**Background**

A small workshop builds field machines to order, each for a single customer: an artist, a festival or a desert station. It needs a solar-powered rover that crosses desert ground and condenses water from the air in front of an audience. About two will be built a year. The workshop does joinery and light metalwork. It can have no dies or moulds made, and one fitter assembles each machine with hand tools.

**Goals**

- Move like a creeping animal rather than a cart, at 2 m a minute or more, on firm sand and gravel and up slopes of 1 in 10.
- Form visible water before dawn in air at 25 °C and 30% relative humidity, and let it drip to the ground clear of anything electrical.
- Run the condensing equipment, 96 W in all, for 2.5 hours without sun.
- Recharge from its own panels within two clear days.

**Constraints**

- Parked size: at most 1,600 mm long, 800 mm wide and 500 mm high. In motion: at most 1,700 mm long.
- Mass: at most 25 kg, carried by two people without slings.
- Clear stones 35 mm high that lie between the wheels.
- Nominal supply 12.8 V, to suit the workshop's field charger.
- Bear 0.5 kg of water on the condensing equipment; none need be stored.
- Survive a 50 N knock at the middle of any exposed panel or plate edge, and a 500 N push or pull along the body.
- Work in blown sand, strong sun and night dew.
- Spectators stand close: one push must stop all motion and cooling, and releasing that control must start nothing.

## Design

**A body that creeps**

The creeping motion decides the layout. A rigid body on four driven wheels is simplest, but it moves like a cart. A body that arches at a hinge must lift one half: about 10 kg at 0.4 m, or 40 N m. I choose two halves that slide apart and together on the level. Each has one driven axle. B's motor runs while A holds, and the waist opens; then A's motor runs while B holds, and it closes. The waist itself needs no motor.

At the 25 kg limit the heavier half is about 17 kg, or 167 N. I allow 0.15 for rolling on firm sand and 0.10 for the slope, which makes 42 N, and 5 N for the slides. On a 160 mm wheel that is 47 × 0.08 = 3.8 N m. A 12 V worm gearmotor gives 2.25 N m at 20 rpm, too little on its own. An 05B chain from 11 to 22 teeth gives about 4 N m at 10 rpm, with 9 N m at peak. The worm holds a standing half, so there is no brake.

At 10 rpm the rim runs at 84 mm/s. A stride is 134 mm, from 3 to 137 mm of opening. Opening and closing take 1.6 s each, so the rover makes 2.5 m a minute, less any pause at the reversals.

Each half would tip on its single axle, so the waist must resist bending. Two stock three-section drawer slides, 45 mm high and 500 mm long, stand on edge and do this without machined ways. At the outer stop they are drawn out 469 mm, still short of their full 500. A polyurethane buffer on B runs in a slot in A's stop bar and limits travel to −5 and +145 mm. Two reed sensors end each stride before the buffer touches. For carrying, an index plunger pins the halves at 0.

The axle is 12 mm stainless bar in two sealed flange bearings close to the wheels. At peak torque the chain pulls 9 / 0.028 = 320 N, which bends the axle to about 110 MPa at the sprocket's flat. The same pull twists the motor's rail and swings the printed chain guard toward the sprocket, by an estimated 3.5 mm. I therefore make the guard 26 mm deep inside, and put a small bearing in it to steady the motor shaft's tip. The motor plate slides 10 mm along its rail to tighten the chain. Its rounded foot and the guard are the lowest points between the wheels, 44 mm above the ground.

**Making dew on 96 W**

Air at 25 °C and 30% humidity has its dew point near 6 °C. A plate that only radiates to the night sky will hardly get 19 K below the air, so I cool actively with thermoelectric modules. One module at 14 W and its fan at 1.8 W take 15.8 W. Six take 95 W; a seventh would pass 96 W.

The panels give about 38 W at noon, enough for two units. So the rover charges by day and cools in one run before dawn. A 20 Ah battery of 256 Wh would last 2.7 hours when new, but only 2.1 once aged to the usual 80%. I therefore choose a 12.8 V, 25 Ah lithium iron phosphate battery. It holds 320 Wh when new and 256 Wh when aged, and 256 / 96 = 2.7 hours.

Each unit is a stack: a 96 mm square aluminium cold plate, a gap pad, the module and a finned sink, with foam round the module. Four screws draw the plate onto 5 mm spacers, so the squeezed pad sets the pressure on the module, however hard the screws are turned. Nylon washers keep the screw heads from bridging heat to the plate. The sink sheds about 16 W at an estimated 1 K/W, so it runs 16 K above the air. That figure needs the fan, which draws air through the fins and blows it out under the stand, away from the wet side.

The units stand in two rows of three, tilted 27 and 47 degrees toward each other. Water runs to the lower edges and falls into one printed gutter, whose three funnels drip to the ground between the slides and the stop bar. All of this rides on half A, so no cell lead crosses the moving waist.

**Sun, timber and frame**

A flat deck over both halves would offer 614 × 454 plus 566 × 386 mm, about 0.50 m². Eighteen bought panels of 131 × 276 mm give 0.65 m²: eight step over the top and ten stand out from the flanks. They never all face the sun, hence 38 W from a nominal 76 W.

With no dies or moulds and two machines a year, the mechanical pieces I make come from sheet, board, stock section, bar or nylon powder. The sides are routed plywood, a 4 mm skin on a 12 mm frame, with 6 mm pine trim outside. They carry the panels and serve as handholds. Between them run sawn 6063 aluminium channels, bars and angles, drilled in jigs and bolted. Brackets are 5052 sheet, laser-cut and folded, with inside bends of one thickness. Half A is 410 mm wide inside because it holds the tray with battery, charge controller and control box. In half B the slides and wheels set the width, so it is 342 mm.

**Leads, stopping and building**

Two 5 mm cables cross the waist in an upright rolling loop of 50 mm radius, ten cable diameters. Every lead to the control box plugs into its lid, so the box is opened only to change a fuse or to repair it. A latching stop button in A's open tail drops the relay that feeds motors, cells and fans. Only a separate reset button brings it back.

I build A's chassis first, then slides, B's chassis, stops, tray and condenser, and last the boards and top panels. Clinch nuts and studs need a press, so they must come fitted; the rest one fitter screws, glues and clips by hand. The price is wheel access. To take a board off, the fitter must free its ends of the top panels as well: 12 wood screws on A, 14 on B.

**Check against the brief**

- Parked size: met. 1,400 mm long, about 690 wide over the flank panels and 422 high, within 1,600 × 800 × 500.
- Stretched length: met, 1,545 of 1,700 mm at the outer stop.
- Mass: met, though I overran. I budgeted 18 kg and the pieces add up to about 21 of the 25 kg allowed.
- Carrying: met. The boards are the handholds; the worst cleat takes 125 N at about 80 MPa beside its bolt head, half the sheet's yield.
- Stones: met, 44 mm for 35.
- Creeping and speed: met by reckoning, 2.5 m a minute, or 2 with 0.4 s lost at each reversal.
- Sand and slope: to be tested. Torque passes by only a twentieth on a guessed drag, to be measured before I settle the motor, and 18 mm wheels will sink in loose sand.
- Dew: to be tested. I estimate a plate at 3 °C, which wets from 24% humidity. In drier air it makes no water.
- Dripping clear of electrics: to be tested. The cell leads sag over the gutter, so that drops leave them there.
- 96 W for 2.5 hours: met by reckoning while new, with 320 Wh for a run of 240 Wh. Aged to 80%, the full battery holds 256 Wh, too close until the losses are measured. The other 16 Wh feed the controls, about 6 Wh, and half an hour of driving at 20 W. After a longer drive an aged battery must be recharged before the run.
- Recharge: to be tested. Five hours' worth of noon sun gives 190 Wh a day, or 380 Wh in two. Beyond the battery's 320 Wh that leaves 60 Wh for the driving and for losses in charging.
- 12.8 V supply: met by the battery, but a socket for the field charger isn't in the model yet and must be added.
- Water load: met. 0.5 kg adds 5 N to the carrier arms, and at most 16 MPa to a stand, a tenth of its yield.
- 50 N knock: to be tested. A flank bracket reaches 122 MPa. The steeper condenser stands reach about 160 MPa at their foot screws, which is the sheet's guaranteed yield; they must be made of 3 mm sheet instead of 2, for about 71 MPa. The top panels hang by one edge and rely on screws in plywood, whose hold I must still reckon.
- 500 N along the body: to be tested. At 20 mm of lever it puts 10 N m on the buffer's M8 screw, about 375 MPa at the root, so I order that screw in A2-70, which yields at 450 MPa. Preload and the twist of B's waist channel have to be worked out too.
- Sand, sun and dew: to be tested. The axle bearings and connectors are sealed, but slides and chains are open and will wear. A cover for the slides has yet to be designed.
- Stop: met while the relay is sound. One push cuts motors, cells and fans, and releasing the button starts nothing. A welded contact would defeat it, so a second relay must go in series before release.

Three weaknesses remain. The rover does not steer; someone must turn it by hand. Set screws on flats carry all the axle torque, so 9 N m needs a trial. And the gap between B's first top panel and the cold plates closes to about 20 mm at each stride, so spectators' fingers must be kept out, and that need is missed. Before release a guard, not drawn yet, must close off that gap through the whole stride and still leave the plates open to the air and in sight of the audience. Its form and place have to be worked out: fixed to A it would shade B's panel, and fixed to B it would sweep over the plates.

design.py (build123d, millimetres) builds the pieces and their assembly, and ends with product, the parts list, where each made piece names the folder of its shop programs. Its other words: bodies: what moves as one, the first standing still; joins: how the copies of a body hold; joints: a tree, each at 0 in the pose drawn; holds_by: the pair that keeps a setting, or hand, or load; stops: copies that meet at the end of a range; couples: gears, screws, belts and cables; rolls: how it runs on the floor; cables: drawn only; order: each copy with the way it comes from, and how far; show: about six seconds of the product at work; along: threaded on before the wire is fixed; yearly: how many are made in a year; spec: the ratings, loads, sizes and flows of such a product; drives: what moves each axis; tools: tool points with their payload. Part 1 of 3:

FILE: design.py
"""A solar rover of two halves that creeps over the desert and condenses water from the air."""
from collections import defaultdict
from math import acos, asin, atan2, cos, degrees, hypot, pi, radians, sin, sqrt, tan
from types import SimpleNamespace

from build123d import *


LENGTH = 1400
SHEET = 2  # most brackets; every inside bend radius is one thickness
CLEAR = {3: 3.4, 4: 4.5, 5: 5.5}  # clearance holes by screw size
CLINCH_HOLE, WOOD_CLEAR, WOOD_PILOT, PLASTIC_PILOT = 5.4, 4, 2.5, 2.3

# Side boards: outer trim, plywood and inner frame
BOARD_Z, BOARD_HIGH = 78, 300
TRIM, PLY, FRAME = 6, 4, 12
TRIM_WIDE, FRAME_CORNER = 21, 4
BOW_ANGLE, HEEL_R = 87, 100
BOW_R = BOARD_HIGH / sin(radians(BOW_ANGLE))
BOW_IN = (BOARD_HIGH - TRIM_WIDE) / sin(radians(BOW_ANGLE))
BOW_X = LENGTH / 2 - BOW_R
LEAD_HOLE, LEAD_D = 6, 3.5

# Solar panels and their mounts
PANEL_WIDE, PANEL_LONG, PANEL_THICK = 131, 276, 1.6
CELLS, CELL_WIDE, CELL_PITCH, CELL_GAP, CELL_THICK, BUS_GAP, BUS_WIDE = 10, 112, 23, 1.4, 0.5, 56, 2
END_HOLE, SIDE_HOLE = 11, 5  # from the panel's edges
JBOX, JBOX_Y = (24, 50, 12), 85
STRIP_WIDE, STRIP_THICK, STRIP_EAR, STRIP_SCREW = 22, 3, 16, 10
STRIP_PAIR, EAR_RIM = 18, 6  # the second screw of each ear
FLANK_Z, FLANK_FIRST_GAP, FLANK_PITCH, FLANK_LEAN, FLANK_OPEN = 231, 8, 132, 35, 62
FLANK_THICK, FLANK_WIDE, FLANK_TIP, FLANK_FOOT, FLANK_BOLTS = 3, 40, 14, 52, (24, 44)
LEAD_ACROSS, LEAD_ALONG = 20, 30
LEAD_CLIP, LEAD_CLIP_BORE_Z, LEAD_CLIP_X, LEAD_CLIP_Z = (13, 13, 8), 4.5, 400, 185

# Frames
FRAME_Z = 226
CHANNEL, BAR, ANGLE = (45, 12, 2), (20, 6), (20, 3)
RAIL_Y, MOTOR_RAIL_Y, RAIL_GAUGE, RAIL_END = 99, 12, 12, 22
BRACKET_WIDE, BRACKET_TOP, BRACKET_LEG, BRACKET_BOLTS, BRACKET_PAIR = 40, 36, 50, (14, 27), 11
CLEAT_WIDE, CLEAT_THICK, CLEAT_FOOT, CLEAT_LEG, CLEAT_SCREWS = 20, 3, 45, 41, (16, 34)

# Waist: stock three-section drawer slides, 45 x 12.7 x 500, with M4 fixings
SLIDE_HIGH, SLIDE_THICK, SLIDE_LONG, SLIDE_WALL = 45, 12.7, 500, 1.2
SLIDE_HEAD_ROOM, SLIDE_ACCESS = 2.5, 9  # between the webs, and the holes that pass screw and driver
SLIDE_X, SLIDE_Y, SLIDE_Z, SLIDE_OUT, SLIDE_PAIR = -478, 146, 188, 324, 10
WAIST_SHUT, WAIST_OPEN = -5, 145
STOP_Y, STOP_X, STOP_WIDE, STOP_FLANGE, STOP_LANE, STOP_CLIPS = -20, (-110, 282), 66, 12, 18, (-45, 70)
STOP_PLATE, BUFFER, MAGNET = (40, 62, 3), (16, 25), (12, 3)
LIMIT_LONG, LIMIT_OUT, LIMIT_EARLY = 30, 10, 8  # the last: how far before its stop a half comes to rest
LOCK_PIN, LOCK_STROKE, LOCK_THREAD, LOCK_NECK, LOCK_KNOB = 6, 9, 20, 14, (25, 14)  # M12 x 1.5 index plunger
LOOP_R, LOOP_X, LOOP_HANGER, LOOP_HANGER_Y, LOOP_BOLTS = 50, 122, (22, 38), 20, (14, 30)

# Wheel drives
AXLE_X, WHEEL_D, WHEEL_WIDE, WHEEL_Y, TREAD = 435, 160, 18, 140, 3
AXLE_Z = WHEEL_D / 2
AXLE_BORE, AXLE_D, AXLE_LONG, AXLE_CHAMFER, AXLE_FLAT, FLAT_LONG = 12, 11.96, 296, 1, 5, 12
HUB_D, HUB_LONG, HUB_FLANGE_D, HUB_FLANGE, HUB_PILOT_D, HUB_PILOT, HUB_CIRCLE = 26, 13, 52, 6, 19.8, 8, 40
WHEEL_BORE, CHAMFER = 20, 0.5
PLATE, HANGER_BOLTS, HANGER_RIM, STRUT = 4, (-75, 25), 12, 20
BEARING_BOLTS, BEARING_HOLE, BEARING_FOOT, BEARING_WIDE, BEARING_RING, BEARING_SCREW = 48, 7, 5.5, 11.5, 16, 13.8  # KFL001 flange unit
CHAIN_PITCH, CHAIN_ROLLER, CHAIN_HIGH, CHAIN_INSIDE, CHAIN_LINKS, CHAIN_Y = 8, 5, 7.1, 3, 46, 31  # ISO 606 05B
TEETH, PINION_TEETH, TOOTH_WIDE, SPROCKET_HUB, SPROCKET_HUB_D, PINION_HUB_D = 22, 11, 2.8, 12, 30, 18  # stock 05B sprockets
GEARBOX, GEARBOX_BACK, MOTOR_CAN, MOTOR_SHAFT, MOTOR_HOLES, MOTOR_U = (58, 40, 34), 9, (31, 57), 8, (42, 28), -65
MOTOR_PLATE, TAKE_UP = 3, (2, 10)  # the motor shifts so far to slacken and to tighten the chain
GUARD_ROOM, GUARD_WALL, GUARD_DEEP, GUARD_BOSS, GUARD_SCREWS = 2, 2.5, 26, 9, ((-75, 62), (0, 66), (-45, 0), (49, 0))
TIP_BEARING, TIP_RACE, TIP_SEAT = (8, 16, 5), 10.6, 16.2  # 688, bedded in epoxy, which fills the play of the printed seat
TIP_OUT = 22  # from the motor plate to that bearing; the guard's wall stands further out, clear of the chain when the plate flexes under its pull

# Condenser
COLD, SINK_HIGH, SINK_BASE, FINS, FIN = 96, 12, 3, 14, 1.5
FIN_PITCH = (COLD - FIN) / (FINS - 1)
COLD_SCREWS = (54, 6 * FIN_PITCH)  # each nut lies captive between two fins
MODULE, MODULE_THICK, LEAD_ROOM, LEAD_SLOT = 40, 3.6, 6, 8  # 40 x 40 thermoelectric module
SPACER, GAP_PAD, FOAM, DRIP_EDGE = (6, 3.2, 5), 2, 8, 4
COLD_GAP = SPACER[2]
STACK = SHEET + COLD_GAP + SINK_HIGH
ROW_A = SimpleNamespace(name="A", x=-61, z=317, tilt=27, way=1)
ROW_B = SimpleNamespace(name="B", x=45, z=323, tilt=47, way=-1)
UNIT_PITCH, UNIT_FAN = 107, 12
STAND_WIDE, SEAT, STAND_WINDOW, STAND_KNEE, STAND_FOOT, STAND_BOLTS = 56, (82, 86), 76, 47, 21, (13, 14)
FAN, FAN_THICK, FAN_HOLES, STUD_D, STUD_LONG = 80, 10, 71.5, 3, 30
CARRIER_Z, CARRIER_WIDE, CARRIER_FLOOR, CARRIER_WING, CARRIER_LIP = 261, 270, (-80, 70), (35, 60), (21, 50)
ARM_Y, ARM_FLANGE, ARM_FOOT, ARM_TOP, ARM_SCREWS, ARM_GAUGE = 75, 22, 38, (-76, 30), (-55, 15), 13
VENT_X, VENT_UP, VENT_WIDE, VENTS = -63, 19, 16, ((-102, 48), (0, 84), (102, 48))  # middle and length of each vent
JUNCTION, JUNCTION_X, JUNCTION_EARS, JUNCTION_FEET, LEAD_PORT, LEAD_PORT_D = (58, 83, 33), 39, 48, 3, (55, 60), 14
GUTTER_HIGH, GUTTER_FLOOR, GUTTER_RIM, GUTTER_CATCH, GUTTER_SCREWS = 12, 2, 1.2, 5, (-28, 45)
DRAIN_X, DRAIN_YS, SPOUT = -3, (-108, 26, 108), (8, 5, 20)

# Battery and controls, all low in half A
TRAY_Z, TRAY_X, TRAY_Y, TRAY_LIP, TRAY_TAB, TRAY_BOLT_Z = 68, (-342, -138), (-190, 145), 20, 70, 11
TRAY_HANGER_Y, TRAY_HANGER_WIDE, TRAY_HANGER_THICK, TRAY_SLOTS = 66, 20, 3, (20, 34)
BATTERY, BATTERY_AT, TERMINALS = (151, 98, 118), (-213, 69), (60, 34)
STRAP_Y, STRAP_WIDE, STRAP_FOOT, PAD_LONG, PAD_THICK, PAD_SET = 45, 25, 19, 30, 5, 3.5
BOX, BOX_X, BOX_Y, BOX_WALL, BOX_END, BOX_LEDGE, BOX_SCREWS, BOX_CORNER = (140, 110, 54), sum(TRAY_X) / 2, -66, 2.5, 10, 6.5, (66, 49), 4
GASKET, GASKET_SET = 3, 2
SOCKET_XS, SOCKET_YS = (12, 42), (-39, -13, 13, 39)
LID_LOOPS, LID_LOOP_WIDE = ((52, 36), (-15, 40)), 18  # for each row of sockets, the x at which its leads turn back and their height in the box
SOCKET_D, SOCKET_FLANGE, SOCKET_NOSE, SOCKET_BACK, SOCKET_NUT, PLUG = 13, 3, 8, 10, (17, 4), (19, 46)  # SP13 connectors
PCB, PCB_Z, PCB_SCREWS, PCB_HOLE, HEADER_X, HEADER_YS = (118, 100, 1.6), 11, (54, 45), 3.2, 42, (-37, -18, 18, 37)
CHARGER, CHARGER_Y, CHARGER_EARS = (82, 58, 20), -157, 47
DESK_LONG, DESK_Y, DESK_LIP, SWITCHES = 115, (-203, -161), 16, (50, 82)
BUTTON_R, BUTTON_BRACKET, BUTTON_OFF, BUTTONS, BUTTON_SCREWS = 270, (68, 44, 24), 25, (-14, 20), (14, 20)
BUTTON_BACK, RESET_BACK = 32, 20
BLOCK, BLOCK_Z, BLOCK_EARS = (58, 64, 35), 129, 38
CLIP, CLIP_PITCH, CLIP_BORE_Z, EDGE_BORE, TRAY_CLIPS = (14, 22, 14), 13, 9, 5, ((-321, 0), (-321, -135))
SENSOR, SENSOR_AT = (36, 50, 18), (-29, 12)

# The two halves; x sizes count outward from the waist. tops: lower edge (x, z) and slope of each top panel, and the way of its second screw (1: down the slope).
A = SimpleNamespace(name="A", way=-1, edge=86, width=227, heel=0, channel=287, bar=448, waist=90, waist_z=204, clip=-42, flank=213, leads=(1, 1, -1),
                    tops=[(325, 351, 24, 1), (466, 347, 30, 1), (616, 250, 52, 1), (684, 94, 62, -1)])
B = SimpleNamespace(name="B", way=1, edge=134, width=193, heel=HEEL_R, channel=322, bar=228, tie=442, waist=112, waist_z=FRAME_Z, clip=42, flank=403, leads=(1, 1),
                    tops=[(233, 358, -2, -1), (427, 353, 31, 1), (596, 272, 48, -1), (683, 105, 54, -1)])
for _half in (A, B):
    _half.body, _half.inside = f"half {_half.name}", _half.width - TRIM - PLY - FRAME
A.grip, B.grip = SLIDE_Y, SLIDE_Y + SLIDE_THICK + SHEET  # outer face of the slide brackets
A.slide_on, B.slide_on = (A.waist, A.channel, A.bar), (B.waist, B.channel)
A.tie = A.bar  # the outer member that the drive hangs from
A.cleats, B.cleats = (A.channel, A.bar), (B.bar, B.channel, B.tie)  # the members that carry the boards
# Battens and screw blocks of the inner frames: middle, width, lower and upper end
A.battens = [(A.channel, TRIM_WIDE, 0, BOARD_HIGH), (A.bar, TRIM_WIDE, FRAME_Z - BOARD_Z, BOARD_HIGH), (A.channel + 30, 60, BOARD_HIGH - 33, BOARD_HIGH)]
B.battens = [(B.bar, TRIM_WIDE, 0, BOARD_HIGH), (B.channel, TRIM_WIDE, 0, FRAME_Z + CLEAT_LEG + 6 - BOARD_Z), (B.tie, TRIM_WIDE, FRAME_Z - BOARD_Z, BOARD_HIGH)]
CLEAT_BOLTS = [B.inside - B.grip + k for k in BRACKET_BOLTS]
for _half in (A, B):
    _half.rail_holes = {x - _half.channel for x in (_half.channel, _half.tie, _half.bar, *(AXLE_X + u for u in HANGER_BOLTS))}
RAIL_HOLES, LONG_RAIL_HOLES = sorted(x for x in A.rail_holes | B.rail_holes if x >= 0), sorted(B.rail_holes | {B.waist - B.channel})
HANGER_TOP = FRAME_Z - RAIL_GAUGE - AXLE_Z
HUB_SCREW_Y = WHEEL_Y - HUB_FLANGE - HUB_LONG / 2
SPROCKET_SCREW = (TOOTH_WIDE + SPROCKET_HUB) / 2
STRAP_HALF = BATTERY[1] / 2 + 1 + SHEET
STRAP_BOLT = STRAP_HALF + 9

SPROCKET_R, PINION_R = (n * CHAIN_PITCH / (2 * pi) for n in (TEETH, PINION_TEETH))
CHAIN_SPAN = (CHAIN_LINKS - (TEETH + PINION_TEETH) / 2) * CHAIN_PITCH / 2
for _ in range(8):  # the centre distance that takes up the whole chain
    CHAIN_SKEW = asin((SPROCKET_R - PINION_R) / CHAIN_SPAN)
    CHAIN_SPAN = (CHAIN_LINKS * CHAIN_PITCH - pi * (SPROCKET_R + PINION_R) - 2 * CHAIN_SKEW * (SPROCKET_R - PINION_R)) / (2 * cos(CHAIN_SKEW))
MOTOR_V = sqrt(CHAIN_SPAN**2 - MOTOR_U**2)

LOW = (Align.CENTER, Align.CENTER, Align.MIN)
HIGH = (Align.CENTER, Align.CENTER, Align.MAX)
X, Y, Z = Vector(1, 0, 0), Vector(0, 1, 0), Vector(0, 0, 1)
SIDES = (-1, 1)


# ---------------------------------------------------------------- Shared geometry
def polar(radius, angle, centre=(0, 0)):
    return (centre[0] + radius * cos(radians(angle)), centre[1] + radius * sin(radians(angle)))


def corners(x, y):
    return [(i * x, j * y) for i in SIDES for j in SIDES]


def folded(points, wall=SHEET, plane=Plane.XZ):
    """Section of a sheet whose middle runs through the points."""
    with BuildSketch(plane) as section:
        with BuildLine():
            FilletPolyline(*points, radius=1.5 * wall)
        trace(line_width=wall)
    return section.sketch


def holes(spots, d, plane=Plane.XY):
    """Circles to cut through a piece."""
    with BuildSketch(plane) as circles:
        with Locations(*spots):
            Circle(d / 2)
    return circles.sketch


def taut_round(*circles):
    """The outline drawn taut round circles (x, y, radius), which are listed counter-clockwise."""
    pairs = list(zip(circles, circles[1:] + circles[:1]))
    leaves = [degrees(atan2(b[1] - a[1], b[0] - a[0]) - acos((a[2] - b[2]) / hypot(b[0] - a[0], b[1] - a[1]))) for a, b in pairs]
    with BuildSketch() as outline:
        with BuildLine():
            for (a, b), meets, out in zip(pairs, leaves[-1:] + leaves, leaves):
                CenterArc(a[:2], a[2], meets, (out - meets) % 360)
                Line(polar(a[2], out, a), polar(b[2], out, b))
        make_face()
    return outline.sketch


def board_outline(half):
    with BuildSketch() as outline:
        with BuildLine():
            crest = polar(BOW_R, BOW_ANGLE, (BOW_X, 0))
            Polyline((half.edge, half.heel), (half.edge, BOARD_HIGH), crest)
            RadiusArc(crest, (LENGTH / 2, 0), BOW_R)
            Line((LENGTH / 2, 0), (half.edge + half.heel, 0))
            if half.heel:
                RadiusArc((half.edge + half.heel, 0), (half.edge, half.heel), half.heel)
        make_face()
    return outline.sketch


def flank_spot(half, k, across=0, along=0):
    """A point of the board, measured from the root of its k-th flank bracket."""
    root = (half.flank + k * FLANK_PITCH, FLANK_Z - BOARD_Z)
    return polar(along, 90 + FLANK_LEAN, polar(across, 180 + FLANK_LEAN, root))


def flank_bolts(half):
    return [flank_spot(half, k, across) for k in range(len(half.leads)) for across in FLANK_BOLTS]


def lead_holes(half):
    return [flank_spot(half, k, LEAD_ACROSS, up * LEAD_ALONG) for k, up in enumerate(half.leads)]


def strip_screws(half):
    """For each top panel, the two screws of an ear."""
    return [[polar(STRIP_SCREW, 90 - slope, polar(END_HOLE - along, 180 - slope, (x, z - BOARD_Z))) for along in (0, way * STRIP_PAIR)] for x, z, slope, way in half.tops]


def member_thick(half, x):
    return CHANNEL[2] if x in (half.channel, half.waist) else BAR[1]


def cleat_screws(half):
    return [(x, FRAME_Z + member_thick(half, x) + up - BOARD_Z) for x in half.cleats for up in CLEAT_SCREWS]


def button_screws(half):
    """The stop button's bracket lies in the middle of the lower bow of half A"""
    return [polar(k * BUTTON_SCREWS[1], 90 + BOW_ANGLE / 4, polar(BUTTON_R + BUTTON_SCREWS[0], BOW_ANGLE / 4, (BOW_X, 0))) for k in SIDES if half is A]


def block_screws(half):
    return [(half.channel, BLOCK_Z + k * BLOCK_EARS - BOARD_Z) for k in SIDES]


# ---------------------------------------------------------------- Side boards
def make_side_board(half):
    with BuildPart() as board:
        extrude(board_outline(half), PLY / 2, both=True)
        with Locations(*flank_bolts(half)):
            Hole(CLEAR[4] / 2)
        with Locations(*lead_holes(half)):
            Hole(LEAD_HOLE / 2)
    return board.part


def make_inner_frame(half):
    """Inner trim and battens in one plywood piece"""
    post, toe = half.edge + TRIM_WIDE, BOW_X + BOW_IN - TRIM_WIDE * tan(radians(BOW_ANGLE / 4))
    heel = [(post, half.heel), (half.edge + half.heel, TRIM_WIDE)] if half.heel else [(post, TRIM_WIDE)]
    with BuildPart() as frame:
        extrude(board_outline(half), FRAME / 2, both=True)
        with BuildSketch() as windows:
            Polygon(*heel, (toe, TRIM_WIDE), *(polar(BOW_IN, a, (BOW_X, 0)) for a in (BOW_ANGLE / 2, BOW_ANGLE)), (post, BOARD_HIGH - TRIM_WIDE), align=None)
            for x, wide, low, high in half.battens:
                with Locations((x, (low + high) / 2)):
                    Rectangle(wide, high - low, mode=Mode.SUBTRACT)
            fillet(windows.vertices(), FRAME_CORNER)
        extrude(amount=FRAME, both=True, mode=Mode.SUBTRACT)
        with Locations(*sum(strip_screws(half), []), *cleat_screws(half), *block_screws(half), *button_screws(half)):
            Hole(WOOD_PILOT / 2)
    return frame.part


def trim_cuts(half):
    """The straight trims: start of the middle line, its direction, its length, and the two mitres."""
    mid = TRIM_WIDE / 2
    post, top, foot = half.edge + mid, BOARD_HIGH - mid, half.heel or mid
    sill, toe = half.edge + foot, BOW_X + BOW_IN - mid * tan(radians(BOW_ANGLE / 4))
    mitre = 0 if half.heel else 45
    return {"Top": ((post, top), 0, BOW_X + top / tan(radians(BOW_ANGLE)) - post, -45, 90 - BOW_ANGLE),
            "Post": ((post, foot), 90, top - foot, -mitre, 45),
            "Sill": ((sill, mid), 0, toe - sill, mitre, -BOW_ANGLE / 4)}


def make_straight_trim(half, which):
    length, start, end = trim_cuts(half)[which][2:]
    mid = TRIM_WIDE / 2
    a, b = mid * tan(radians(start)), mid * tan(radians(end))
    with BuildPart() as trim:
        with BuildSketch():
            Polygon((-a, -mid), (length - b, -mid), (length + b, mid), (a, mid), align=None)
        extrude(amount=TRIM / 2, both=True)
    return trim.part


def make_bow_trim():
    right, left = 90 - BOW_ANGLE / 4, 90 + BOW_ANGLE / 4
    with BuildPart() as trim:
        with BuildSketch():
            with BuildLine():
                Polyline(polar(BOW_R, left), polar(BOW_IN, left), polar(BOW_IN, right), polar(BOW_R, right))
                CenterArc((0, 0), BOW_R, right, left - right)
            make_face()
        extrude(amount=TRIM / 2, both=True)
    return trim.part


def make_heel_trim():
    inner = polar(HEEL_R - TRIM_WIDE, -45)
    with BuildPart() as trim:
        with BuildSketch():
            with BuildLine():
                Polyline(polar(HEEL_R, -45), inner, (0, inner[1]), (0, -HEEL_R))
                CenterArc((0, 0), HEEL_R, -90, 45)
            make_face()
        extrude(amount=TRIM / 2, both=True)
    return trim.part


# ---------------------------------------------------------------- Solar panels and their mounts
PANEL_END_HOLES = [(PANEL_WIDE / 2 - END_HOLE, k * (PANEL_LONG / 2 - END_HOLE)) for k in SIDES]
PANEL_SIDE_HOLES = [(k * (PANEL_WIDE / 2 - SIDE_HOLE), 0) for k in SIDES]


def make_panel_backing():
    with BuildPart() as backing:
        Box(PANEL_WIDE, PANEL_LONG, PANEL_THICK, align=LOW)
        with Locations(*PANEL_END_HOLES, *PANEL_SIDE_HOLES):
            Hole(CLEAR[3] / 2)
    return backing.part


def make_panel_cells():
    with BuildPart() as cells:
        with BuildSketch(Plane.XY.offset(PANEL_THICK)):
            with GridLocations(0, CELL_PITCH, 1, CELLS):
                Rectangle(CELL_WIDE, CELL_PITCH - CELL_GAP)
            with GridLocations(BUS_GAP, 0, 2, 1):
                Rectangle(BUS_WIDE, CELLS * CELL_PITCH - CELL_GAP)
        extrude(amount=CELL_THICK)
    return cells.part


def make_panel_ribbons():
    """The two bus ribbons, and the cross ribbon at each end of the string."""
    reach = CELLS * CELL_PITCH / 2 + 4
    with BuildPart() as ribbons:
        with Locations(*[(k * BUS_GAP / 2, 0, PANEL_THICK + CELL_THICK) for k in SIDES]):
            Box(BUS_WIDE, 2 * reach, 0.3, align=LOW)
        with Locations(*[(0, k * reach, PANEL_THICK) for k in SIDES]):
            Box(BUS_GAP + 20, 4, CELL_THICK + 0.3, align=LOW)
    return ribbons.part


def make_panel_box():
    with BuildPart() as box:
        with BuildSketch():
            with Locations((0, JBOX_Y)):
                RectangleRounded(*JBOX[:2], 3)
        extrude(amount=-JBOX[2])
    return box.part


def make_grommet(hole, wall, bore):
    with BuildPart() as grommet:
        Cylinder(hole / 2, wall + 2)
        with Locations(*[(0, 0, k * (wall + 1) / 2) for k in SIDES]):
            Cylinder(hole / 2 + 1, 1)
        Hole(bore / 2)
    return grommet.part


EAR_HOLES = [(0, STRIP_SCREW), (STRIP_PAIR, STRIP_SCREW)]


def make_panel_strip(half):
    """Carries a top panel by its lower edge; two screws in each upturned ear fix the slope."""
    y, z, edge, tail, chin = half.inside - STRIP_THICK / 2, -STRIP_THICK / 2, STRIP_WIDE / 2, STRIP_PAIR + EAR_RIM, STRIP_SCREW - EAR_RIM
    with BuildPart() as strip:
        extrude(folded([(-y, STRIP_EAR), (-y, z), (y, z), (y, STRIP_EAR)], STRIP_THICK, Plane.YZ), tail, both=True)
        with BuildSketch(Plane.XZ) as side:
            Polygon((-edge, -STRIP_THICK), (edge, -STRIP_THICK), (edge, chin), (tail, chin), (tail, STRIP_EAR), (-edge, STRIP_EAR), align=None)
            fillet([v for v in side.vertices() if v.X > edge + 1 or v.Y > STRIP_SCREW], 5)
        extrude(amount=half.inside, both=True, mode=Mode.INTERSECT)
        with Locations(*[(0, y) for _, y in PANEL_END_HOLES]):
            Hole(CLEAR[3] / 2)
        extrude(holes(EAR_HOLES, WOOD_CLEAR, Plane.XZ), half.inside, both=True, mode=Mode.SUBTRACT)
    return strip.part


FLANK_ARM = Plane(origin=(0, 0, 0), x_dir=(cos(radians(FLANK_OPEN)), 0, sin(radians(FLANK_OPEN))), z_dir=(-sin(radians(FLANK_OPEN)), 0, cos(radians(FLANK_OPEN))))
FLANK_MIDDLE = FLANK_FIRST_GAP + PANEL_WIDE / 2
FLANK_PANEL_HOLES = [(FLANK_MIDDLE + x, 0) for x, _ in PANEL_SIDE_HOLES]


def make_flank_bracket():
    """A V behind each flank panel: the foot lies on the board, the arm across the panel's back"""
    knee, tip = (FLANK_THICK / 2 / tan(radians(FLANK_OPEN / 2)), FLANK_THICK / 2), FLANK_FIRST_GAP + PANEL_WIDE
    with BuildPart() as bracket:
        extrude(folded([(FLANK_FOOT, knee[1]), knee, polar(tip - knee[0], FLANK_OPEN, knee)], FLANK_THICK), FLANK_WIDE / 2, both=True)
        with BuildSketch(FLANK_ARM):
            Polygon((FLANK_BOLTS[0], FLANK_WIDE / 2), (tip + 1, FLANK_TIP / 2), (tip + 1, FLANK_WIDE / 2), align=None)
            mirror(about=Plane.XZ)
            with Locations(*FLANK_PANEL_HOLES):
                Circle(CLEAR[3] / 2)
        extrude(amount=-FLANK_THICK, mode=Mode.SUBTRACT)
        fillet(bracket.edges().filter_by(Axis.Z), 4)
        extrude(holes([(x, 0) for x in FLANK_BOLTS], CLINCH_HOLE), FLANK_THICK, mode=Mode.SUBTRACT)
    return bracket.part


# ---------------------------------------------------------------- Frames
def mirrored(ys, xs=(0,)):
    return [(x, k * y) for k in SIDES for y in ys for x in xs]


def slide_bolts(half, x):
    """Bolts of the slide brackets under the cross member at x."""
    if x == half.waist:
        return mirrored([half.grip - BRACKET_BOLTS[0]], (-BRACKET_PAIR, BRACKET_PAIR))
    return mirrored([half.grip - k for k in BRACKET_BOLTS]) if x in half.slide_on else []


def cleat_bolts(half):
    return mirrored([half.inside - k for k in CLEAT_BOLTS])


RAIL_BOLTS = mirrored([RAIL_Y - RAIL_GAUGE]) + [(0, MOTOR_RAIL_Y - RAIL_GAUGE)]
TRAY_BOLTS = mirrored([TRAY_HANGER_Y])
ARM_BOLTS = mirrored([ARM_Y + ARM_GAUGE], (-10, 10))
STOP_BAR_BOLTS = [(x, STOP_Y + y) for x, y in corners(10, STOP_LANE)]
LOOP_HANGER_BOLTS = [(LOOP_X - B.waist, LOOP_HANGER_Y + y) for y in LOOP_BOLTS]
PEG_HOLES = [((0, STOP_Y), 8.5), ((0, STOP_Y + STOP_LANE), 12.5)]  # place and size: for the buffer's screw and the waist lock


def rail_bolts(half, x):
    if x in (half.channel, half.tie):
        return RAIL_BOLTS
    return RAIL_BOLTS[:2] if half is B else []


def member_holes(half, x):
    """Its M5 holes."""
    spots = slide_bolts(half, x) + rail_bolts(half, x)
    if x in half.cleats:
        spots += cleat_bolts(half)
    if x in (half.channel, half.tie):
        spots += [(0, half.clip)]
    if x == half.waist:
        spots += STOP_BAR_BOLTS + ARM_BOLTS if half is A else LOOP_HANGER_BOLTS
    if half is A and x != A.bar:
        spots += TRAY_BOLTS
    return sorted({(round(u, 2), round(v, 2)) for u, v in spots})


def large_holes(half, x):
    return PEG_HOLES if half is B and x == B.waist else []


def member_length(half, x):
    return 2 * int((half.grip if x == half.waist else half.inside) - 1)


def make_channel(half, x):
    wide, high, wall = CHANNEL
    with BuildPart() as channel:
        with BuildSketch(Plane.XZ):
            Rectangle(wide, high, align=(Align.CENTER, Align.MIN))
            with Locations((0, wall)):
                Rectangle(wide - 2 * wall, high, align=(Align.CENTER, Align.MIN), mode=Mode.SUBTRACT)
        extrude(amount=member_length(half, x) / 2, both=True)
        with Locations(*member_holes(half, x)):
            Hole(CLEAR[5] / 2)
        for at, d in large_holes(half, x):
            with Locations(at):
                Hole(d / 2)
    return channel.part


def make_cross_bar(half, x):
    with BuildPart() as bar:
        Box(BAR[0], member_length(half, x), BAR[1], align=LOW)
        with Locations(*member_holes(half, x)):
            Hole(CLEAR[5] / 2)
    return bar.part


def make_rail(row):
    """Both legs carry the same holes, so that one angle serves either side"""
    leg, wall = ANGLE
    with BuildPart() as rail:
        with BuildSketch(Plane.YZ.offset(row[0] - RAIL_END)):
            Polygon((0, 0), (leg, 0), (leg, wall), (wall, wall), (wall, leg), (0, leg), align=None)
        extrude(amount=row[-1] - row[0] + RAIL_END + HANGER_RIM)
        for plane in (Plane.XY, Plane.XZ):
            extrude(holes([(x, RAIL_GAUGE) for x in row], CLEAR[5], plane), wall, both=True, mode=Mode.SUBTRACT)
    return rail.part


def make_slide_bracket():
    """Top flange along -X, leg down; the upper row of holes is for the low waist channel of half A."""
    mid = -SHEET / 2
    with BuildPart() as bracket:
        extrude(folded([(-BRACKET_TOP, mid), (mid, mid), (mid, -BRACKET_LEG)]), BRACKET_WIDE / 2, both=True)
        fillet(bracket.edges().filter_by(Axis.X).group_by(Axis.Z)[0] + bracket.edges().filter_by(Axis.Z).group_by(Axis.X)[0], 2)
        with Locations(*[(-k, 0) for k in BRACKET_BOLTS], *[(-BRACKET_BOLTS[0], k * BRACKET_PAIR) for k in SIDES]):
            Hole(CLEAR[5] / 2)
        rows = [(k * SLIDE_PAIR, SLIDE_Z - top) for k in SIDES for top in (FRAME_Z, A.waist_z)]
        extrude(holes(rows, CLEAR[4], Plane.YZ), -SHEET, mode=Mode.SUBTRACT)
    return bracket.part


def make_board_cleat():
    """Joins the end of a cross member to a batten; the boards are the handholds, and lifted by its nose the outermost cleat bears 125 N, 80 MPa"""
    mid = CLEAT_THICK / 2
    with BuildPart() as cleat:
        extrude(folded([(-CLEAT_FOOT, mid), (-mid, mid), (-mid, CLEAT_LEG)], CLEAT_THICK), CLEAT_WIDE / 2, both=True)
        fillet(cleat.edges().filter_by(Axis.X).group_by(Axis.Z)[-1] + cleat.edges().filter_by(Axis.Z).group_by(Axis.X)[0], 3)
        with Locations(*[(-k, 0) for k in CLEAT_BOLTS]):
            Hole(CLEAR[5] / 2)
        extrude(holes([(0, z) for z in CLEAT_SCREWS], WOOD_CLEAR, Plane.YZ), -CLEAT_THICK, mode=Mode.SUBTRACT)
    return cleat.part


# ---------------------------------------------------------------- Waist
def slide_holes(half):
    """Of the rows of stock fixing holes, only those in use are drawn"""
    return [half.way * x + k * SLIDE_PAIR - SLIDE_X for x in half.slide_on for k in SIDES]


def make_slide_outer():
    top, lip = SLIDE_HIGH / 2, SLIDE_THICK - SLIDE_WALL
    with BuildPart() as outer:
        with BuildSketch(Plane.YZ):
            RectangleRounded(lip, SLIDE_HIGH, 2, align=(Align.MIN, Align.CENTER))
            with Locations((SLIDE_WALL, 0)):
                Rectangle(lip - 2 * SLIDE_WALL, 2 * (top - SLIDE_WALL), align=(Align.MIN, Align.CENTER), mode=Mode.SUBTRACT)
                Rectangle(lip, SLIDE_HIGH - 6, align=(Align.MIN, Align.CENTER), mode=Mode.SUBTRACT)
        extrude(amount=SLIDE_LONG)
        with BuildSketch(Plane.XZ):
            with Locations(*[(x, 0) for x in slide_holes(A)]):
                Circle(CLEAR[4] / 2)
            with Locations((100, 0), (250, 0), (320, 0), (460, 0)):
                SlotOverall(22, 7)
        extrude(amount=-SLIDE_WALL, mode=Mode.SUBTRACT)
    return outer.part


def make_slide_inner():
    """Inner member, ball cages and middle member as one moving part"""
    race, edge = SLIDE_HIGH / 2 - SLIDE_WALL - 0.1, SLIDE_WALL + 0.1
    with BuildPart() as inner:
        with BuildSketch(Plane.YZ.offset(SLIDE_OUT / 2)):
            with Locations((SLIDE_WALL + SLIDE_HEAD_ROOM, 0)):
                Rectangle(SLIDE_WALL, 2 * race, align=(Align.MIN, Align.CENTER))
            with Locations(*[(edge, k * (race - 2)) for k in SIDES]):
                Rectangle(SLIDE_THICK - SLIDE_WALL - 2 * edge, 4, align=(Align.MIN, Align.CENTER))
        extrude(amount=SLIDE_LONG)
        with BuildSketch(Plane.YZ.offset(SLIDE_OUT)):
            with Locations((SLIDE_THICK, 0)):
                RectangleRounded(6, 24, 1, align=(Align.MAX, Align.CENTER))
            with Locations((SLIDE_THICK - SLIDE_WALL, 0)):
                Rectangle(6, 24 - 2 * SLIDE_WALL, align=(Align.MAX, Align.CENTER), mode=Mode.SUBTRACT)
        extrude(amount=SLIDE_LONG)
        with Locations((SLIDE_LONG + 30, 8.5, 0)):
            with Locations(*[(x, 0, k * 14.5) for x in range(-80, 81, 16) for k in SIDES]):
                Box(7, 3, 5.6)
        face = Plane.XZ.offset(-SLIDE_THICK)
        extrude(holes([(x, 0) for x in slide_holes(A)], SLIDE_ACCESS, face), SLIDE_THICK, mode=Mode.SUBTRACT)
        extrude(holes([(x, 0) for x in slide_holes(B)], SLIDE_ACCESS, Plane.XZ), -SLIDE_THICK / 2, mode=Mode.SUBTRACT)
        with BuildSketch(face):
            with Locations(*[(x, 0) for x in slide_holes(B)], (SLIDE_LONG - 20, 0), (SLIDE_LONG, 0)):
                Circle(CLEAR[4] / 2)
            with Locations((SLIDE_LONG - 55, 0)):
                RectangleRounded(30, 11, 2)
        extrude(amount=SLIDE_WALL, mode=Mode.SUBTRACT)
    return inner.part


LIMIT_SPOTS = [(B.waist + end, -STOP_LANE) for end in (WAIST_SHUT, WAIST_OPEN)]
STOP_CLIP_SPOTS = mirrored([STOP_LANE], STOP_CLIPS)


def make_stop_bar():
    """Reaches from half A under half B. The ends of its slot stop the waist, the hole beside the slot takes the lock, and the cables run between its flanges"""
    with BuildPart() as bar:
        with BuildSketch(Plane.YZ.offset(STOP_X[0])) as section:
            Rectangle(STOP_WIDE, STOP_FLANGE, align=(Align.CENTER, Align.MAX))
            fillet(section.vertices().group_by(Axis.Y)[-1], 2 * SHEET)
            with Locations((0, -SHEET)):
                RectangleRounded(STOP_WIDE - 2 * SHEET, 2 * STOP_FLANGE, SHEET, align=(Align.CENTER, Align.MAX), mode=Mode.SUBTRACT)
        extrude(amount=STOP_X[1] - STOP_X[0])
        fillet(bar.edges().filter_by(Axis.Y).group_by(Axis.Z)[0], 3)
        with BuildSketch():
            with Locations((B.waist + (WAIST_SHUT + WAIST_OPEN) / 2, 0)):
                SlotOverall(WAIST_OPEN - WAIST_SHUT + BUFFER[0], BUFFER[0] + 2)
            with Locations((B.waist, STOP_LANE)):
                Circle(LOCK_PIN / 2 + 0.5)
            with Locations(*LIMIT_SPOTS):
                Circle(8.4 / 2)
            with Locations(*[(x - A.waist, y - STOP_Y) for x, y in STOP_BAR_BOLTS], *STOP_CLIP_SPOTS):
                Circle(CLEAR[5] / 2)
        extrude(amount=-SHEET, mode=Mode.SUBTRACT)
    return bar.part


def make_stop_plate():
    """Doubles the web of B's waist channel under buffer and lock, and holds the magnet for the limit switches"""
    with BuildPart() as plate:
        with BuildSketch():
            RectangleRounded(*STOP_PLATE[:2], 4)
        extrude(amount=-STOP_PLATE[2])
        for (x, y), d in PEG_HOLES:
            with Locations((x, y - STOP_Y)):
                Hole(d / 2)
        with Locations((0, -STOP_LANE)):
            Hole(MAGNET[0] / 2 + 0.15)
    return plate.part


def make_lock_body():
    """Index plunger with a rest position; its shoulder lies on z = 0"""
    with BuildPart() as body:
        with BuildSketch():
            RegularPolygon(7, 6, major_radius=False)
        extrude(amount=6)
        with Locations((0, 0, -LOCK_THREAD)):
            Cylinder(6, LOCK_THREAD + LOCK_NECK, align=LOW)
        Hole(LOCK_PIN / 2 + 0.03)
        Cylinder(4.5, LOCK_STROKE + 3, align=HIGH, mode=Mode.SUBTRACT)
    return body.part


def make_lock_pin():
    with BuildPart() as pin:
        with Locations((0, 0, LOCK_NECK + LOCK_STROKE)):
            Cylinder(LOCK_PIN / 2, LOCK_THREAD + LOCK_NECK + LOCK_STROKE, align=HIGH)
            Cylinder(LOCK_KNOB[0] / 2, LOCK_KNOB[1], align=LOW)
        Cylinder(4.4, 3, align=HIGH)
        chamfer(pin.edges().group_by(Axis.Z)[0], CHAMFER)
        fillet(pin.edges().group_by(Axis.Z)[-1], 5)
    return pin.part


LOOP_Y, LOOP_TOP = STOP_Y + STOP_LANE, A.waist_z - SHEET - CLIP_BORE_Z
LOOP_FOOT = LOOP_TOP - 2 * LOOP_R - CLIP_BORE_Z


def make_loop_hanger():
    """Hangs under B's waist channel; its foot carries the lower end of the rolling cable loop"""
    mid, foot, clip = SHEET / 2, LOOP_FOOT - FRAME_Z - SHEET / 2, LOOP_Y - LOOP_HANGER_Y
    with BuildPart() as hanger:
        extrude(folded([(LOOP_HANGER[1], -mid), (0, -mid), (0, foot), (clip - CLIP[1] / 2, foot)], plane=Plane.YZ), LOOP_HANGER[0] / 2, both=True)
        fillet(hanger.edges().filter_by(Axis.Z).filter_by(lambda edge: edge.length < 2 * SHEET), 3)
        with Locations((0, clip), *[(0, y) for y in LOOP_BOLTS]):
            Hole(CLEAR[5] / 2)
    return hanger.part


def make_sleeve(outside, bore, high):
    with BuildPart() as sleeve:
        Cylinder(outside / 2, high, align=LOW)
        Hole(bore / 2)
    return sleeve.part


def make_disc(d, high):
    with BuildPart() as disc:
        Cylinder(d / 2, high, align=LOW)
    return disc.part


def make_barrel(d, long):
    with BuildPart() as barrel:
        Cylinder(d / 2, long, align=HIGH)
        chamfer(barrel.edges().filter_by(GeomType.CIRCLE), d / 12)
    return barrel.part


# ---------------------------------------------------------------- Wheel drives
def make_hanger():
    """Two struts that meet at the bearing; the origin is the axle."""
    inner, outer = HANGER_BOLTS[0] - HANGER_RIM, HANGER_BOLTS[1] + HANGER_RIM
    top, brace = HANGER_TOP + 10, HANGER_TOP - 14
    with BuildPart() as hanger:
        with BuildSketch() as outline:
            Polygon((inner, top), (inner, brace), (-outer, -STRUT), (outer, -STRUT), (outer, top), align=None)
            Polygon((inner + STRUT + 2, brace), (-outer + 2, 32), (outer - STRUT, 32), (outer - STRUT, brace), align=None, mode=Mode.SUBTRACT)
            fillet(outline.vertices(), 6)
        extrude(amount=PLATE / 2, both=True)
        Hole(AXLE_BORE / 2 + 2)
        with Locations(*[(u, HANGER_TOP) for u in HANGER_BOLTS], *[(k * BEARING_BOLTS / 2, 0) for k in SIDES]):
            Hole(CLEAR[5] / 2)
    return hanger.part


MOTOR_SCREWS = [(GEARBOX_BACK + x, y) for x, y in corners(MOTOR_HOLES[0] / 2, MOTOR_HOLES[1] / 2)]
MOTOR_AT = (MOTOR_U, MOTOR_V)
MOTOR_HEADS = [(MOTOR_U + x, MOTOR_V + y) for x, y in MOTOR_SCREWS]
AXLE_SLOT = ((TAKE_UP[1] - TAKE_UP[0]) / 2, sum(TAKE_UP))  # middle and length of the axle's way as the motor shifts


def chain_outline(wall):
    """Round the chain at every setting of the motor; the origin is the axle."""
    past = CHAIN_HIGH / 2 + GUARD_ROOM + wall
    return taut_round((*MOTOR_AT, PINION_R + past), (-TAKE_UP[0], 0, SPROCKET_R + past), (TAKE_UP[1], 0, SPROCKET_R + past))


def make_motor_plate():
    """Slides along the rail with motor and guard to take up 3% of chain; its foot backs the guard and meets stones first, 44 above the ground"""
    inner, outer, top, low = HANGER_BOLTS[0] - HANGER_RIM, HANGER_BOLTS[1] + TAKE_UP[1] + 8, HANGER_TOP + 10, GUARD_SCREWS[0][1] - 6
    with BuildPart() as plate:
        with BuildSketch() as outline:
            Polygon((inner, top), (inner, low), (GUARD_SCREWS[1][0] + 7, low), (GUARD_SCREWS[1][0] + 7, top - 45), (outer, top - 20), (outer, top), align=None)
            fillet(outline.vertices(), 5)
            add(chain_outline(GUARD_WALL))
            with Locations(*GUARD_SCREWS[2:]):
                Circle(6)
            with Locations(*[(u + AXLE_SLOT[0], HANGER_TOP) for u in HANGER_BOLTS]):
                SlotCenterToCenter(AXLE_SLOT[1], CLEAR[5], mode=Mode.SUBTRACT)
            with Locations((AXLE_SLOT[0], 0)):
                SlotCenterToCenter(AXLE_SLOT[1], AXLE_BORE + 4, mode=Mode.SUBTRACT)
        extrude(amount=MOTOR_PLATE / 2, both=True)
        for spots, d in (([MOTOR_AT], MOTOR_SHAFT + 4), (MOTOR_HEADS, CLEAR[4]), (GUARD_SCREWS, WOOD_CLEAR)):
            with Locations(*spots):
                Hole(d / 2)
    return plate.part


def make_chain_guard(half):
    """Shuts in sprockets and nips against the motor plate, and carries the bearing at the shaft's tip; the chain lies open at the top, its joining link's clip faces the plate, and sand falls out at the foot"""
    with BuildPart() as guard:
        with BuildSketch():
            add(chain_outline(GUARD_WALL))
            with Locations(*GUARD_SCREWS):
                Circle(GUARD_BOSS / 2)
        extrude(amount=GUARD_DEEP + GUARD_WALL)
        with BuildSketch():
            add(chain_outline(0))
            with Locations((MOTOR_U, MOTOR_V + PINION_R)):
                Rectangle(4 * PINION_R, 2 * PINION_R, align=(Align.CENTER, Align.MIN))
        extrude(amount=GUARD_DEEP, mode=Mode.SUBTRACT)
        with Locations((*MOTOR_AT, TIP_OUT)):
            Cylinder(TIP_BEARING[1] / 2 + 4, TIP_BEARING[2] + 3, align=LOW)
            Cylinder(TIP_SEAT / 2, TIP_BEARING[2], align=LOW, mode=Mode.SUBTRACT)
            Cone(TIP_SEAT / 2 + CHAMFER, TIP_SEAT / 2, CHAMFER, align=LOW, mode=Mode.SUBTRACT)
            Cylinder(TIP_BEARING[1] / 2 - 1.5, TIP_BEARING[2] + 1, align=LOW, mode=Mode.SUBTRACT)
        with BuildSketch(Plane.XY.offset(GUARD_DEEP)):
            with Locations((AXLE_SLOT[0], 0)):
                SlotCenterToCenter(AXLE_SLOT[1], AXLE_BORE + 4)
            with Locations((AXLE_SLOT[0], -SPROCKET_R - CHAIN_HIGH / 2 - GUARD_ROOM)):
                Rectangle(AXLE_SLOT[1] - 2, 4, align=(Align.CENTER, Align.MIN))
        extrude(amount=GUARD_WALL, mode=Mode.SUBTRACT)
        extrude(holes(MOTOR_HEADS, 9), 3, mode=Mode.SUBTRACT)
        extrude(holes(GUARD_SCREWS, 2.8), 12, mode=Mode.SUBTRACT)
        if half is B:
            mirror(about=Plane.XZ, mode=Mode.REPLACE)
    return guard.part


def make_gearmotor():
    """Worm gearmotor 5840: face on z = 0, four M4 holes on 42 x 28"""
    long, wide, deep = GEARBOX
    with BuildPart() as motor:
        with BuildSketch():
            with Locations((GEARBOX_BACK, 0)):
                RectangleRounded(long, wide, 5)
        extrude(amount=-deep)
        with BuildSketch(Plane.YZ.offset(GEARBOX_BACK + long / 2)):
            with Locations((0, -deep / 2)):
                Circle(MOTOR_CAN[0] / 2)
        extrude(amount=MOTOR_CAN[1])
        fillet(motor.edges().group_by(Axis.X)[-1], 2)
        Hole(MOTOR_SHAFT / 2 + 0.03, 24)
        with Locations((0, 0, -15)):
            Cylinder(14.1, 8.1, mode=Mode.SUBTRACT)
        with Locations(*MOTOR_SCREWS):
            Hole(2, 8)
    return motor.part


SHAFT_OUT, SHAFT_FLAT = 30, MOTOR_SHAFT / 2 - 1


def make_motor_shaft():
    """Output shaft with its worm wheel and its flat"""
    with BuildPart() as shaft:
        with Locations((0, 0, -23)):
            Cylinder(MOTOR_SHAFT / 2 - 0.01, SHAFT_OUT + 23, align=LOW)
        chamfer(shaft.edges().group_by(Axis.Z)[-1], CHAMFER)
        with Locations((0, 0, -15)):
            Cylinder(14, 8)
        with Locations((SHAFT_FLAT, 0, 8)):
            Box(2, MOTOR_SHAFT, SHAFT_OUT, align=(Align.MIN, Align.CENTER, Align.MIN), mode=Mode.SUBTRACT)
    return shaft.part


def make_sprocket(teeth, bore, hub, screw):
    """05B sprocket: teeth about z = 0, hub below, set screw and one tooth gap along +X."""
    radius, seat = teeth * CHAIN_PITCH / (2 * pi), CHAIN_ROLLER / 2 + 0.02
    with BuildPart() as sprocket:
        with BuildSketch():
            Circle(radius + 1.8)
            with PolarLocations(radius, teeth):
                Circle(seat, mode=Mode.SUBTRACT)
                Polygon(polar(seat, 240), (3.2, -4.8), (3.2, 4.8), polar(seat, 120), align=None, mode=Mode.SUBTRACT)
        extrude(amount=TOOTH_WIDE / 2, both=True)
        with Locations((0, 0, -TOOTH_WIDE / 2)):
            Cylinder(hub / 2, SPROCKET_HUB, align=HIGH)
        Hole(bore / 2)
        extrude(holes([(0, -SPROCKET_SCREW)], screw, Plane.YZ), hub / 2, mode=Mode.SUBTRACT)
    return sprocket.part


def chain_rollers():
    """Middle of each roller about the axle, from the lowest one round, and the angle of one that lies on the pinion."""
    toward, open_ = atan2(MOTOR_V, MOTOR_U), pi / 2 - CHAIN_SKEW
    run, wrap, small = CHAIN_SPAN * cos(CHAIN_SKEW), 2 * (pi - open_) * SPROCKET_R, 2 * open_ * PINION_R
    first, rollers, seated = (1.5 * pi - toward - open_) * SPROCKET_R, [], 0
    for k in range(CHAIN_LINKS):
        s = (first + k * CHAIN_PITCH) % (CHAIN_LINKS * CHAIN_PITCH)
        if s < wrap:
            rollers.append(polar(SPROCKET_R, degrees(toward + open_ + s / SPROCKET_R)))
        elif s < wrap + run:
            rollers.append(polar(s - wrap, degrees(toward - open_) + 90, polar(SPROCKET_R, degrees(toward - open_))))
        elif s < wrap + run + small:
            seated = degrees(toward - open_ + (s - wrap - run) / PINION_R)
            rollers.append(polar(PINION_R, seated, (MOTOR_U, MOTOR_V)))
        else:
            rollers.append(polar(s - wrap - run - small, degrees(toward + open_) + 90, polar(PINION_R, degrees(toward + open_), (MOTOR_U, MOTOR_V))))
    return rollers, seated


def make_chain():
    """It runs dry, since grease holds grit."""
    rollers, plate = chain_rollers()[0], 0.9
    inner, outer = CHAIN_INSIDE / 2 + plate / 2, CHAIN_INSIDE / 2 + 1.5 * plate + 0.2
    with BuildPart() as chain:
        for first, middle in enumerate((inner, outer)):
            with BuildSketch(*[Plane.XY.offset(k * middle) for k in SIDES]):
                for a, b in list(zip(rollers, rollers[1:] + rollers[:1]))[first::2]:
                    SlotCenterPoint((Vector(a) + Vector(b)) / 2, b, CHAIN_HIGH)
            extrude(amount=plate / 2, both=True)
        extrude(holes(rollers, CHAIN_ROLLER), outer, both=True)
    return chain.part


def make_bearing_housing():
    with BuildPart() as housing:
        with BuildSketch():
            with GridLocations(BEARING_BOLTS, 0, 2, 1):
                Circle(7.5)
            Circle(19)
            Polygon((-27.5, -6.6), (-9, -16.7), (9, -16.7), (27.5, -6.6), (27.5, 6.6), (9, 16.7), (-9, 16.7), (-27.5, 6.6), align=None)
        extrude(amount=BEARING_FOOT)
        Cylinder(17, BEARING_WIDE, align=LOW)
        Hole(9.55)
        with Locations((0, 0, BEARING_WIDE / 2)):
            Cylinder(11.55, 4.1, mode=Mode.SUBTRACT)
        with GridLocations(BEARING_BOLTS, 0, 2, 1):
            Hole(BEARING_HOLE / 2)
    return housing.part


def make_bearing_ring():
    """The long inner ring with its balls, and one of its two set screw holes"""
    with BuildPart() as ring:
        with Locations((0, 0, BEARING_RING)):
            Cylinder(9.5, BEARING_RING - 1, align=HIGH)
        with Locations((0, 0, BEARING_WIDE / 2)):
            Cylinder(11.5, 4)
        Hole(AXLE_BORE / 2)
        extrude(holes([(0, BEARING_SCREW)], 3, Plane.YZ), 10, mode=Mode.SUBTRACT)
    return ring.part


AXLE_FLATS = (-HUB_SCREW_Y, CHAIN_Y - SPROCKET_SCREW, HUB_SCREW_Y)


def make_axle():
    """Along Z, with a flat toward +X under each set screw"""
    with BuildPart() as axle:
        Cylinder(AXLE_D / 2, AXLE_LONG)
        chamfer(axle.edges().filter_by(GeomType.CIRCLE), AXLE_CHAMFER)
        with Locations(*[(AXLE_FLAT + 1, 0, z) for z in AXLE_FLATS]):
            Box(2, AXLE_D, FLAT_LONG, mode=Mode.SUBTRACT)
    return axle.part


HUB_BOLTS = [polar(HUB_CIRCLE / 2, 45 + 90 * k) for k in range(4)]


def make_hub():
    """The wheel lies on z = 0, round the pilot"""
    with BuildPart() as hub:
        Cylinder(HUB_PILOT_D / 2, HUB_PILOT, align=LOW)
        Cylinder(HUB_FLANGE_D / 2, HUB_FLANGE, align=HIGH)
        Cylinder(HUB_D / 2, HUB_FLANGE + HUB_LONG, align=HIGH)
        Hole(AXLE_BORE / 2)
        rims = hub.edges().filter_by(GeomType.CIRCLE)
        chamfer(rims.group_by(Axis.Z)[0] + rims.group_by(Axis.Z)[-1] + rims.group_by(SortBy.RADIUS)[-1], CHAMFER)
        with Locations(*HUB_BOLTS):
            Hole(5 / 2)
        extrude(holes([(0, HUB_SCREW_Y - WHEEL_Y)], 6, Plane.YZ), HUB_D / 2, mode=Mode.SUBTRACT)
    return hub.part


def make_wheel():
    with BuildPart() as wheel:
        Cylinder(WHEEL_D / 2 - TREAD - 0.1, WHEEL_WIDE, align=LOW)
        Hole(WHEEL_BORE / 2)
        with Locations(*HUB_BOLTS):
            Hole(CLEAR[5] / 2)
    return wheel.part


def make_tread():
    with BuildPart() as tread:
        Cylinder(WHEEL_D / 2, WHEEL_WIDE, align=LOW)
        Hole(WHEEL_D / 2 - TREAD)
    return tread.part


# ---------------------------------------------------------------- Condenser; in a unit +X runs down the slope
UNIT_SCREWS = corners(COLD_SCREWS[0] / 2, COLD_SCREWS[1] / 2)
FAN_STUDS = corners(FAN_HOLES / 2, FAN_HOLES / 2)


def make_cold_plate():
    """Its screws draw it onto four spacers; only the gap pad, squeezed 30%, presses on the module, with about 400 N."""
    with BuildPart() as plate:
        with BuildSketch():
            RectangleRounded(COLD, COLD, 1)
        extrude(amount=-SHEET)
        with Locations(*UNIT_SCREWS):
            Hole(CLEAR[3] / 2)
    return plate.part

def make_foam():
    """Keeps the hot side's air off the cold plate; drawn at its free thickness, and squeezed 38%"""
    with BuildPart() as foam:
        with BuildSketch():
            Rectangle(COLD - 2 * DRIP_EDGE, COLD - 2 * DRIP_EDGE)
            with Locations((LEAD_ROOM / 2, 0)):
                Rectangle(MODULE + LEAD_ROOM, MODULE - 8, mode=Mode.SUBTRACT)
            Rectangle(MODULE + 0.4, MODULE + 0.4, mode=Mode.SUBTRACT)
            Rectangle(COLD, LEAD_SLOT, align=(Align.MIN, Align.CENTER), mode=Mode.SUBTRACT)
        extrude(amount=FOAM / 2, both=True)
        with Locations(*UNIT_SCREWS):
            Hole(SPACER[0] / 2 + 0.25)
    return foam.part


def make_block(long, wide, high):
    with BuildPart() as block:
        Box(long, wide, high, align=LOW)
    return block.part


def make_heat_sink():
    with BuildPart() as sink:
        with BuildSketch(Plane.YZ):
            Rectangle(COLD, SINK_BASE, align=(Align.CENTER, Align.MAX))
            with GridLocations(FIN_PITCH, 0, FINS, 1):
                Rectangle(FIN, SINK_HIGH, align=(Align.CENTER, Align.MAX))
        extrude(amount=COLD / 2, both=True)
        with Locations(*UNIT_SCREWS):
            Hole(CLEAR[3] / 2)
        with Locations(*FAN_STUDS):
            Hole(STUD_D / 2)
    return sink.part


def make_fan():
    """Its inlet lies on z = 0"""
    with BuildPart() as fan:
        with BuildSketch():
            RectangleRounded(FAN, FAN, 3)
            Circle(STAND_WINDOW / 2, mode=Mode.SUBTRACT)
            Circle(FAN / 5)
        extrude(amount=-FAN_THICK)
        with BuildSketch():
            Rectangle(FAN - 1, 1.5)
            Rectangle(1.5, FAN - 1)
        extrude(amount=-1.5)
        with BuildSketch(Plane.XY.offset(-3)):
            with PolarLocations(FAN / 3 - 1, 7):
                Rectangle(FAN / 4 + 3, 1, rotation=20)
        extrude(amount=4 - FAN_THICK)
        with Locations(*corners(FAN_HOLES / 2, FAN_HOLES / 2)):
            Hole(CLEAR[3] / 2)
    return fan.part


def stand_line(row):
    """Middle of the seat and the knee, from the point of the carrier that lies under the cold plate's centre."""
    seat = polar(-STACK - SHEET / 2, 90 - row.tilt, (0, row.z - CARRIER_Z))
    return seat, polar(STAND_KNEE, -row.tilt, seat)


def stand_bolts(row):
    return [(stand_line(row)[1][0] - STAND_BOLTS[0], k * STAND_BOLTS[1]) for k in SIDES]


def stand_seat(row):
    x, z = stand_line(row)[0]
    return Plane(origin=(x, 0, z), x_dir=X.rotate(Axis.Y, row.tilt), z_dir=Z.rotate(Axis.Y, row.tilt))


def make_stand(row):
    """Foot, riser and sloping seat under one condenser unit; the fan draws through the seat's window, and the riser keeps its warm air off the gutter"""
    middle, knee = stand_line(row)
    seat, long, wide, neck = stand_seat(row), SEAT[0] / 2, SEAT[1] / 2, STAND_WIDE / 2
    with BuildPart() as stand:
        extrude(folded([polar(-long, -row.tilt, middle), knee, (knee[0], SHEET / 2), (knee[0] - STAND_FOOT, SHEET / 2)]), wide, both=True)
        with BuildSketch(seat):
            Polygon((long, wide), (long, neck + 3), (long + 3, neck), (2 * long, neck), (2 * long, wide), align=None)
            mirror(about=Plane.XZ)
            Circle(STAND_WINDOW / 2)
            with Locations(*FAN_STUDS):
                Circle(CLEAR[3] / 2)
        extrude(amount=SHEET, both=True, mode=Mode.SUBTRACT)
        with Locations(*[(knee[0] - STAND_FOOT / 2, k * (wide + neck) / 2, 0) for k in SIDES]):
            Box(STAND_FOOT + 2 * SHEET, wide - neck, knee[1], align=LOW, mode=Mode.SUBTRACT)
        fillet(stand.edges().filter_by(lambda edge: abs(edge.length - SHEET) < 0.01).filter_by(lambda edge: abs(edge.center().Y) > wide - 0.1 or edge.center().Z < SHEET), 4)
        extrude(holes(stand_bolts(row), CLINCH_HOLE), SHEET, mode=Mode.SUBTRACT)
    return stand.part


UNITS = [(row, Location((row.x, k * UNIT_PITCH, 0), (0, 0, 90 - row.way * (90 - k * UNIT_FAN)))) for row in (ROW_A, ROW_B) for k in (-1, 0, 1)]
STAND_HOLES = [(at * Pos(*spot)).position for row, at in UNITS for spot in stand_bolts(row)]
ARM_HOLES = mirrored([ARM_Y - ARM_GAUGE], ARM_SCREWS)
JUNCTION_HOLES = mirrored([JUNCTION_EARS], [JUNCTION_X])
GUTTER_HOLES = mirrored(GUTTER_SCREWS[1:], GUTTER_SCREWS[:1])
LEAD_PORTS = mirrored(LEAD_PORT[1:], LEAD_PORT[:1])


def make_carrier():
    """Floor with a wing up at A and a lip down at B; the warm air of row A leaves by the vents in floor and wing."""
    back, front = ((x, -SHEET / 2) for x in CARRIER_FLOOR)
    vent_x, vent_z = polar(VENT_UP, 180 - CARRIER_WING[1], back)
    wing = Plane(origin=(vent_x, 0, vent_z), x_dir=X.rotate(Axis.Y, CARRIER_WING[1]), z_dir=Z.rotate(Axis.Y, CARRIER_WING[1]))
    with BuildPart() as carrier:
        extrude(folded([polar(CARRIER_WING[0], 180 - CARRIER_WING[1], back), back, front, polar(CARRIER_LIP[0], -CARRIER_LIP[1], front)]), CARRIER_WIDE / 2, both=True)
        ends = carrier.edges().filter_by(lambda edge: abs(edge.length - SHEET) < 0.01).group_by(Axis.X)
        fillet(ends[0] + ends[-1], 6)
        for spots, d in ((STAND_HOLES, CLEAR[4]), (ARM_HOLES + JUNCTION_HOLES, CLINCH_HOLE), (GUTTER_HOLES, CLEAR[3]), (LEAD_PORTS, LEAD_PORT_D),
                         ([(DRAIN_X, y) for y in DRAIN_YS], SPOUT[0] + 1)):
            with Locations(*spots):
                Hole(d / 2)
        with BuildSketch(wing, Plane(origin=(VENT_X, 0, -SHEET / 2))):
            for y, long in VENTS:
                with Locations((0, y)):
                    RectangleRounded(VENT_WIDE, long, 4)
        extrude(amount=SHEET, both=True, mode=Mode.SUBTRACT)
    return carrier.part


def basin(k, past):
    """Corners of the basin under the k-th pair of cold plates, so far past their drip edges."""
    ends = [(at * Pos(COLD / 2 * cos(radians(row.tilt)) - past, way * (COLD / 2 + past))).position for row, at in UNITS[k::3] for way in (1, -1)]
    return [(p.X, p.Y) for p in ends]


def funnel(k, past, low):
    """Sections of the k-th funnel at its throat and at its rim."""
    rim, (x, y) = basin(k, past), (DRAIN_X, DRAIN_YS[k])
    with BuildSketch(Plane.XY.offset(low)) as throat:
        Polygon(*[(x + (u - x) / 20, y + (v - y) / 20) for u, v in rim], align=None)
    with BuildSketch(Plane.XY.offset(low + GUTTER_HIGH - GUTTER_FLOOR)) as mouth:
        Polygon(*rim, align=None)
    return [throat.sketch, mouth.sketch]


def make_gutter():
    """Three funnels under the whole length of the drip edges; each falls 7 degrees or more to a spout that drips to the ground between slides and stop bar"""
    spouts = [(DRAIN_X, y) for y in DRAIN_YS]
    with BuildPart() as gutter:
        with BuildSketch():
            with Locations((DRAIN_X, 0)):
                Rectangle(GUTTER_FLOOR, DRAIN_YS[-1] - DRAIN_YS[0])
            with Locations(*GUTTER_HOLES):
                Rectangle(DRAIN_X - GUTTER_SCREWS[0], GUTTER_FLOOR, align=(Align.MIN, Align.CENTER))
                Circle(4.5)
        extrude(amount=GUTTER_HIGH)
        for k in range(len(spouts)):
            outside = funnel(k, GUTTER_CATCH + GUTTER_RIM, 0)
            loft(outside, ruled=True)
            extrude(outside[1], GUTTER_FLOOR, dir=Z)
        with Locations(*spouts):
            Cylinder(SPOUT[0] / 2, SPOUT[2], align=HIGH)
            Cylinder(SPOUT[0] / 2 + 2, 2 * GUTTER_FLOOR, align=LOW)
        for k in range(len(spouts)):
            loft(funnel(k, GUTTER_CATCH, GUTTER_FLOOR), ruled=True, mode=Mode.SUBTRACT)
        with Locations(*spouts):
            Hole(SPOUT[1] / 2)
        extrude(holes(GUTTER_HOLES, PLASTIC_PILOT), GUTTER_HIGH - GUTTER_FLOOR, mode=Mode.SUBTRACT)
    return gutter.part
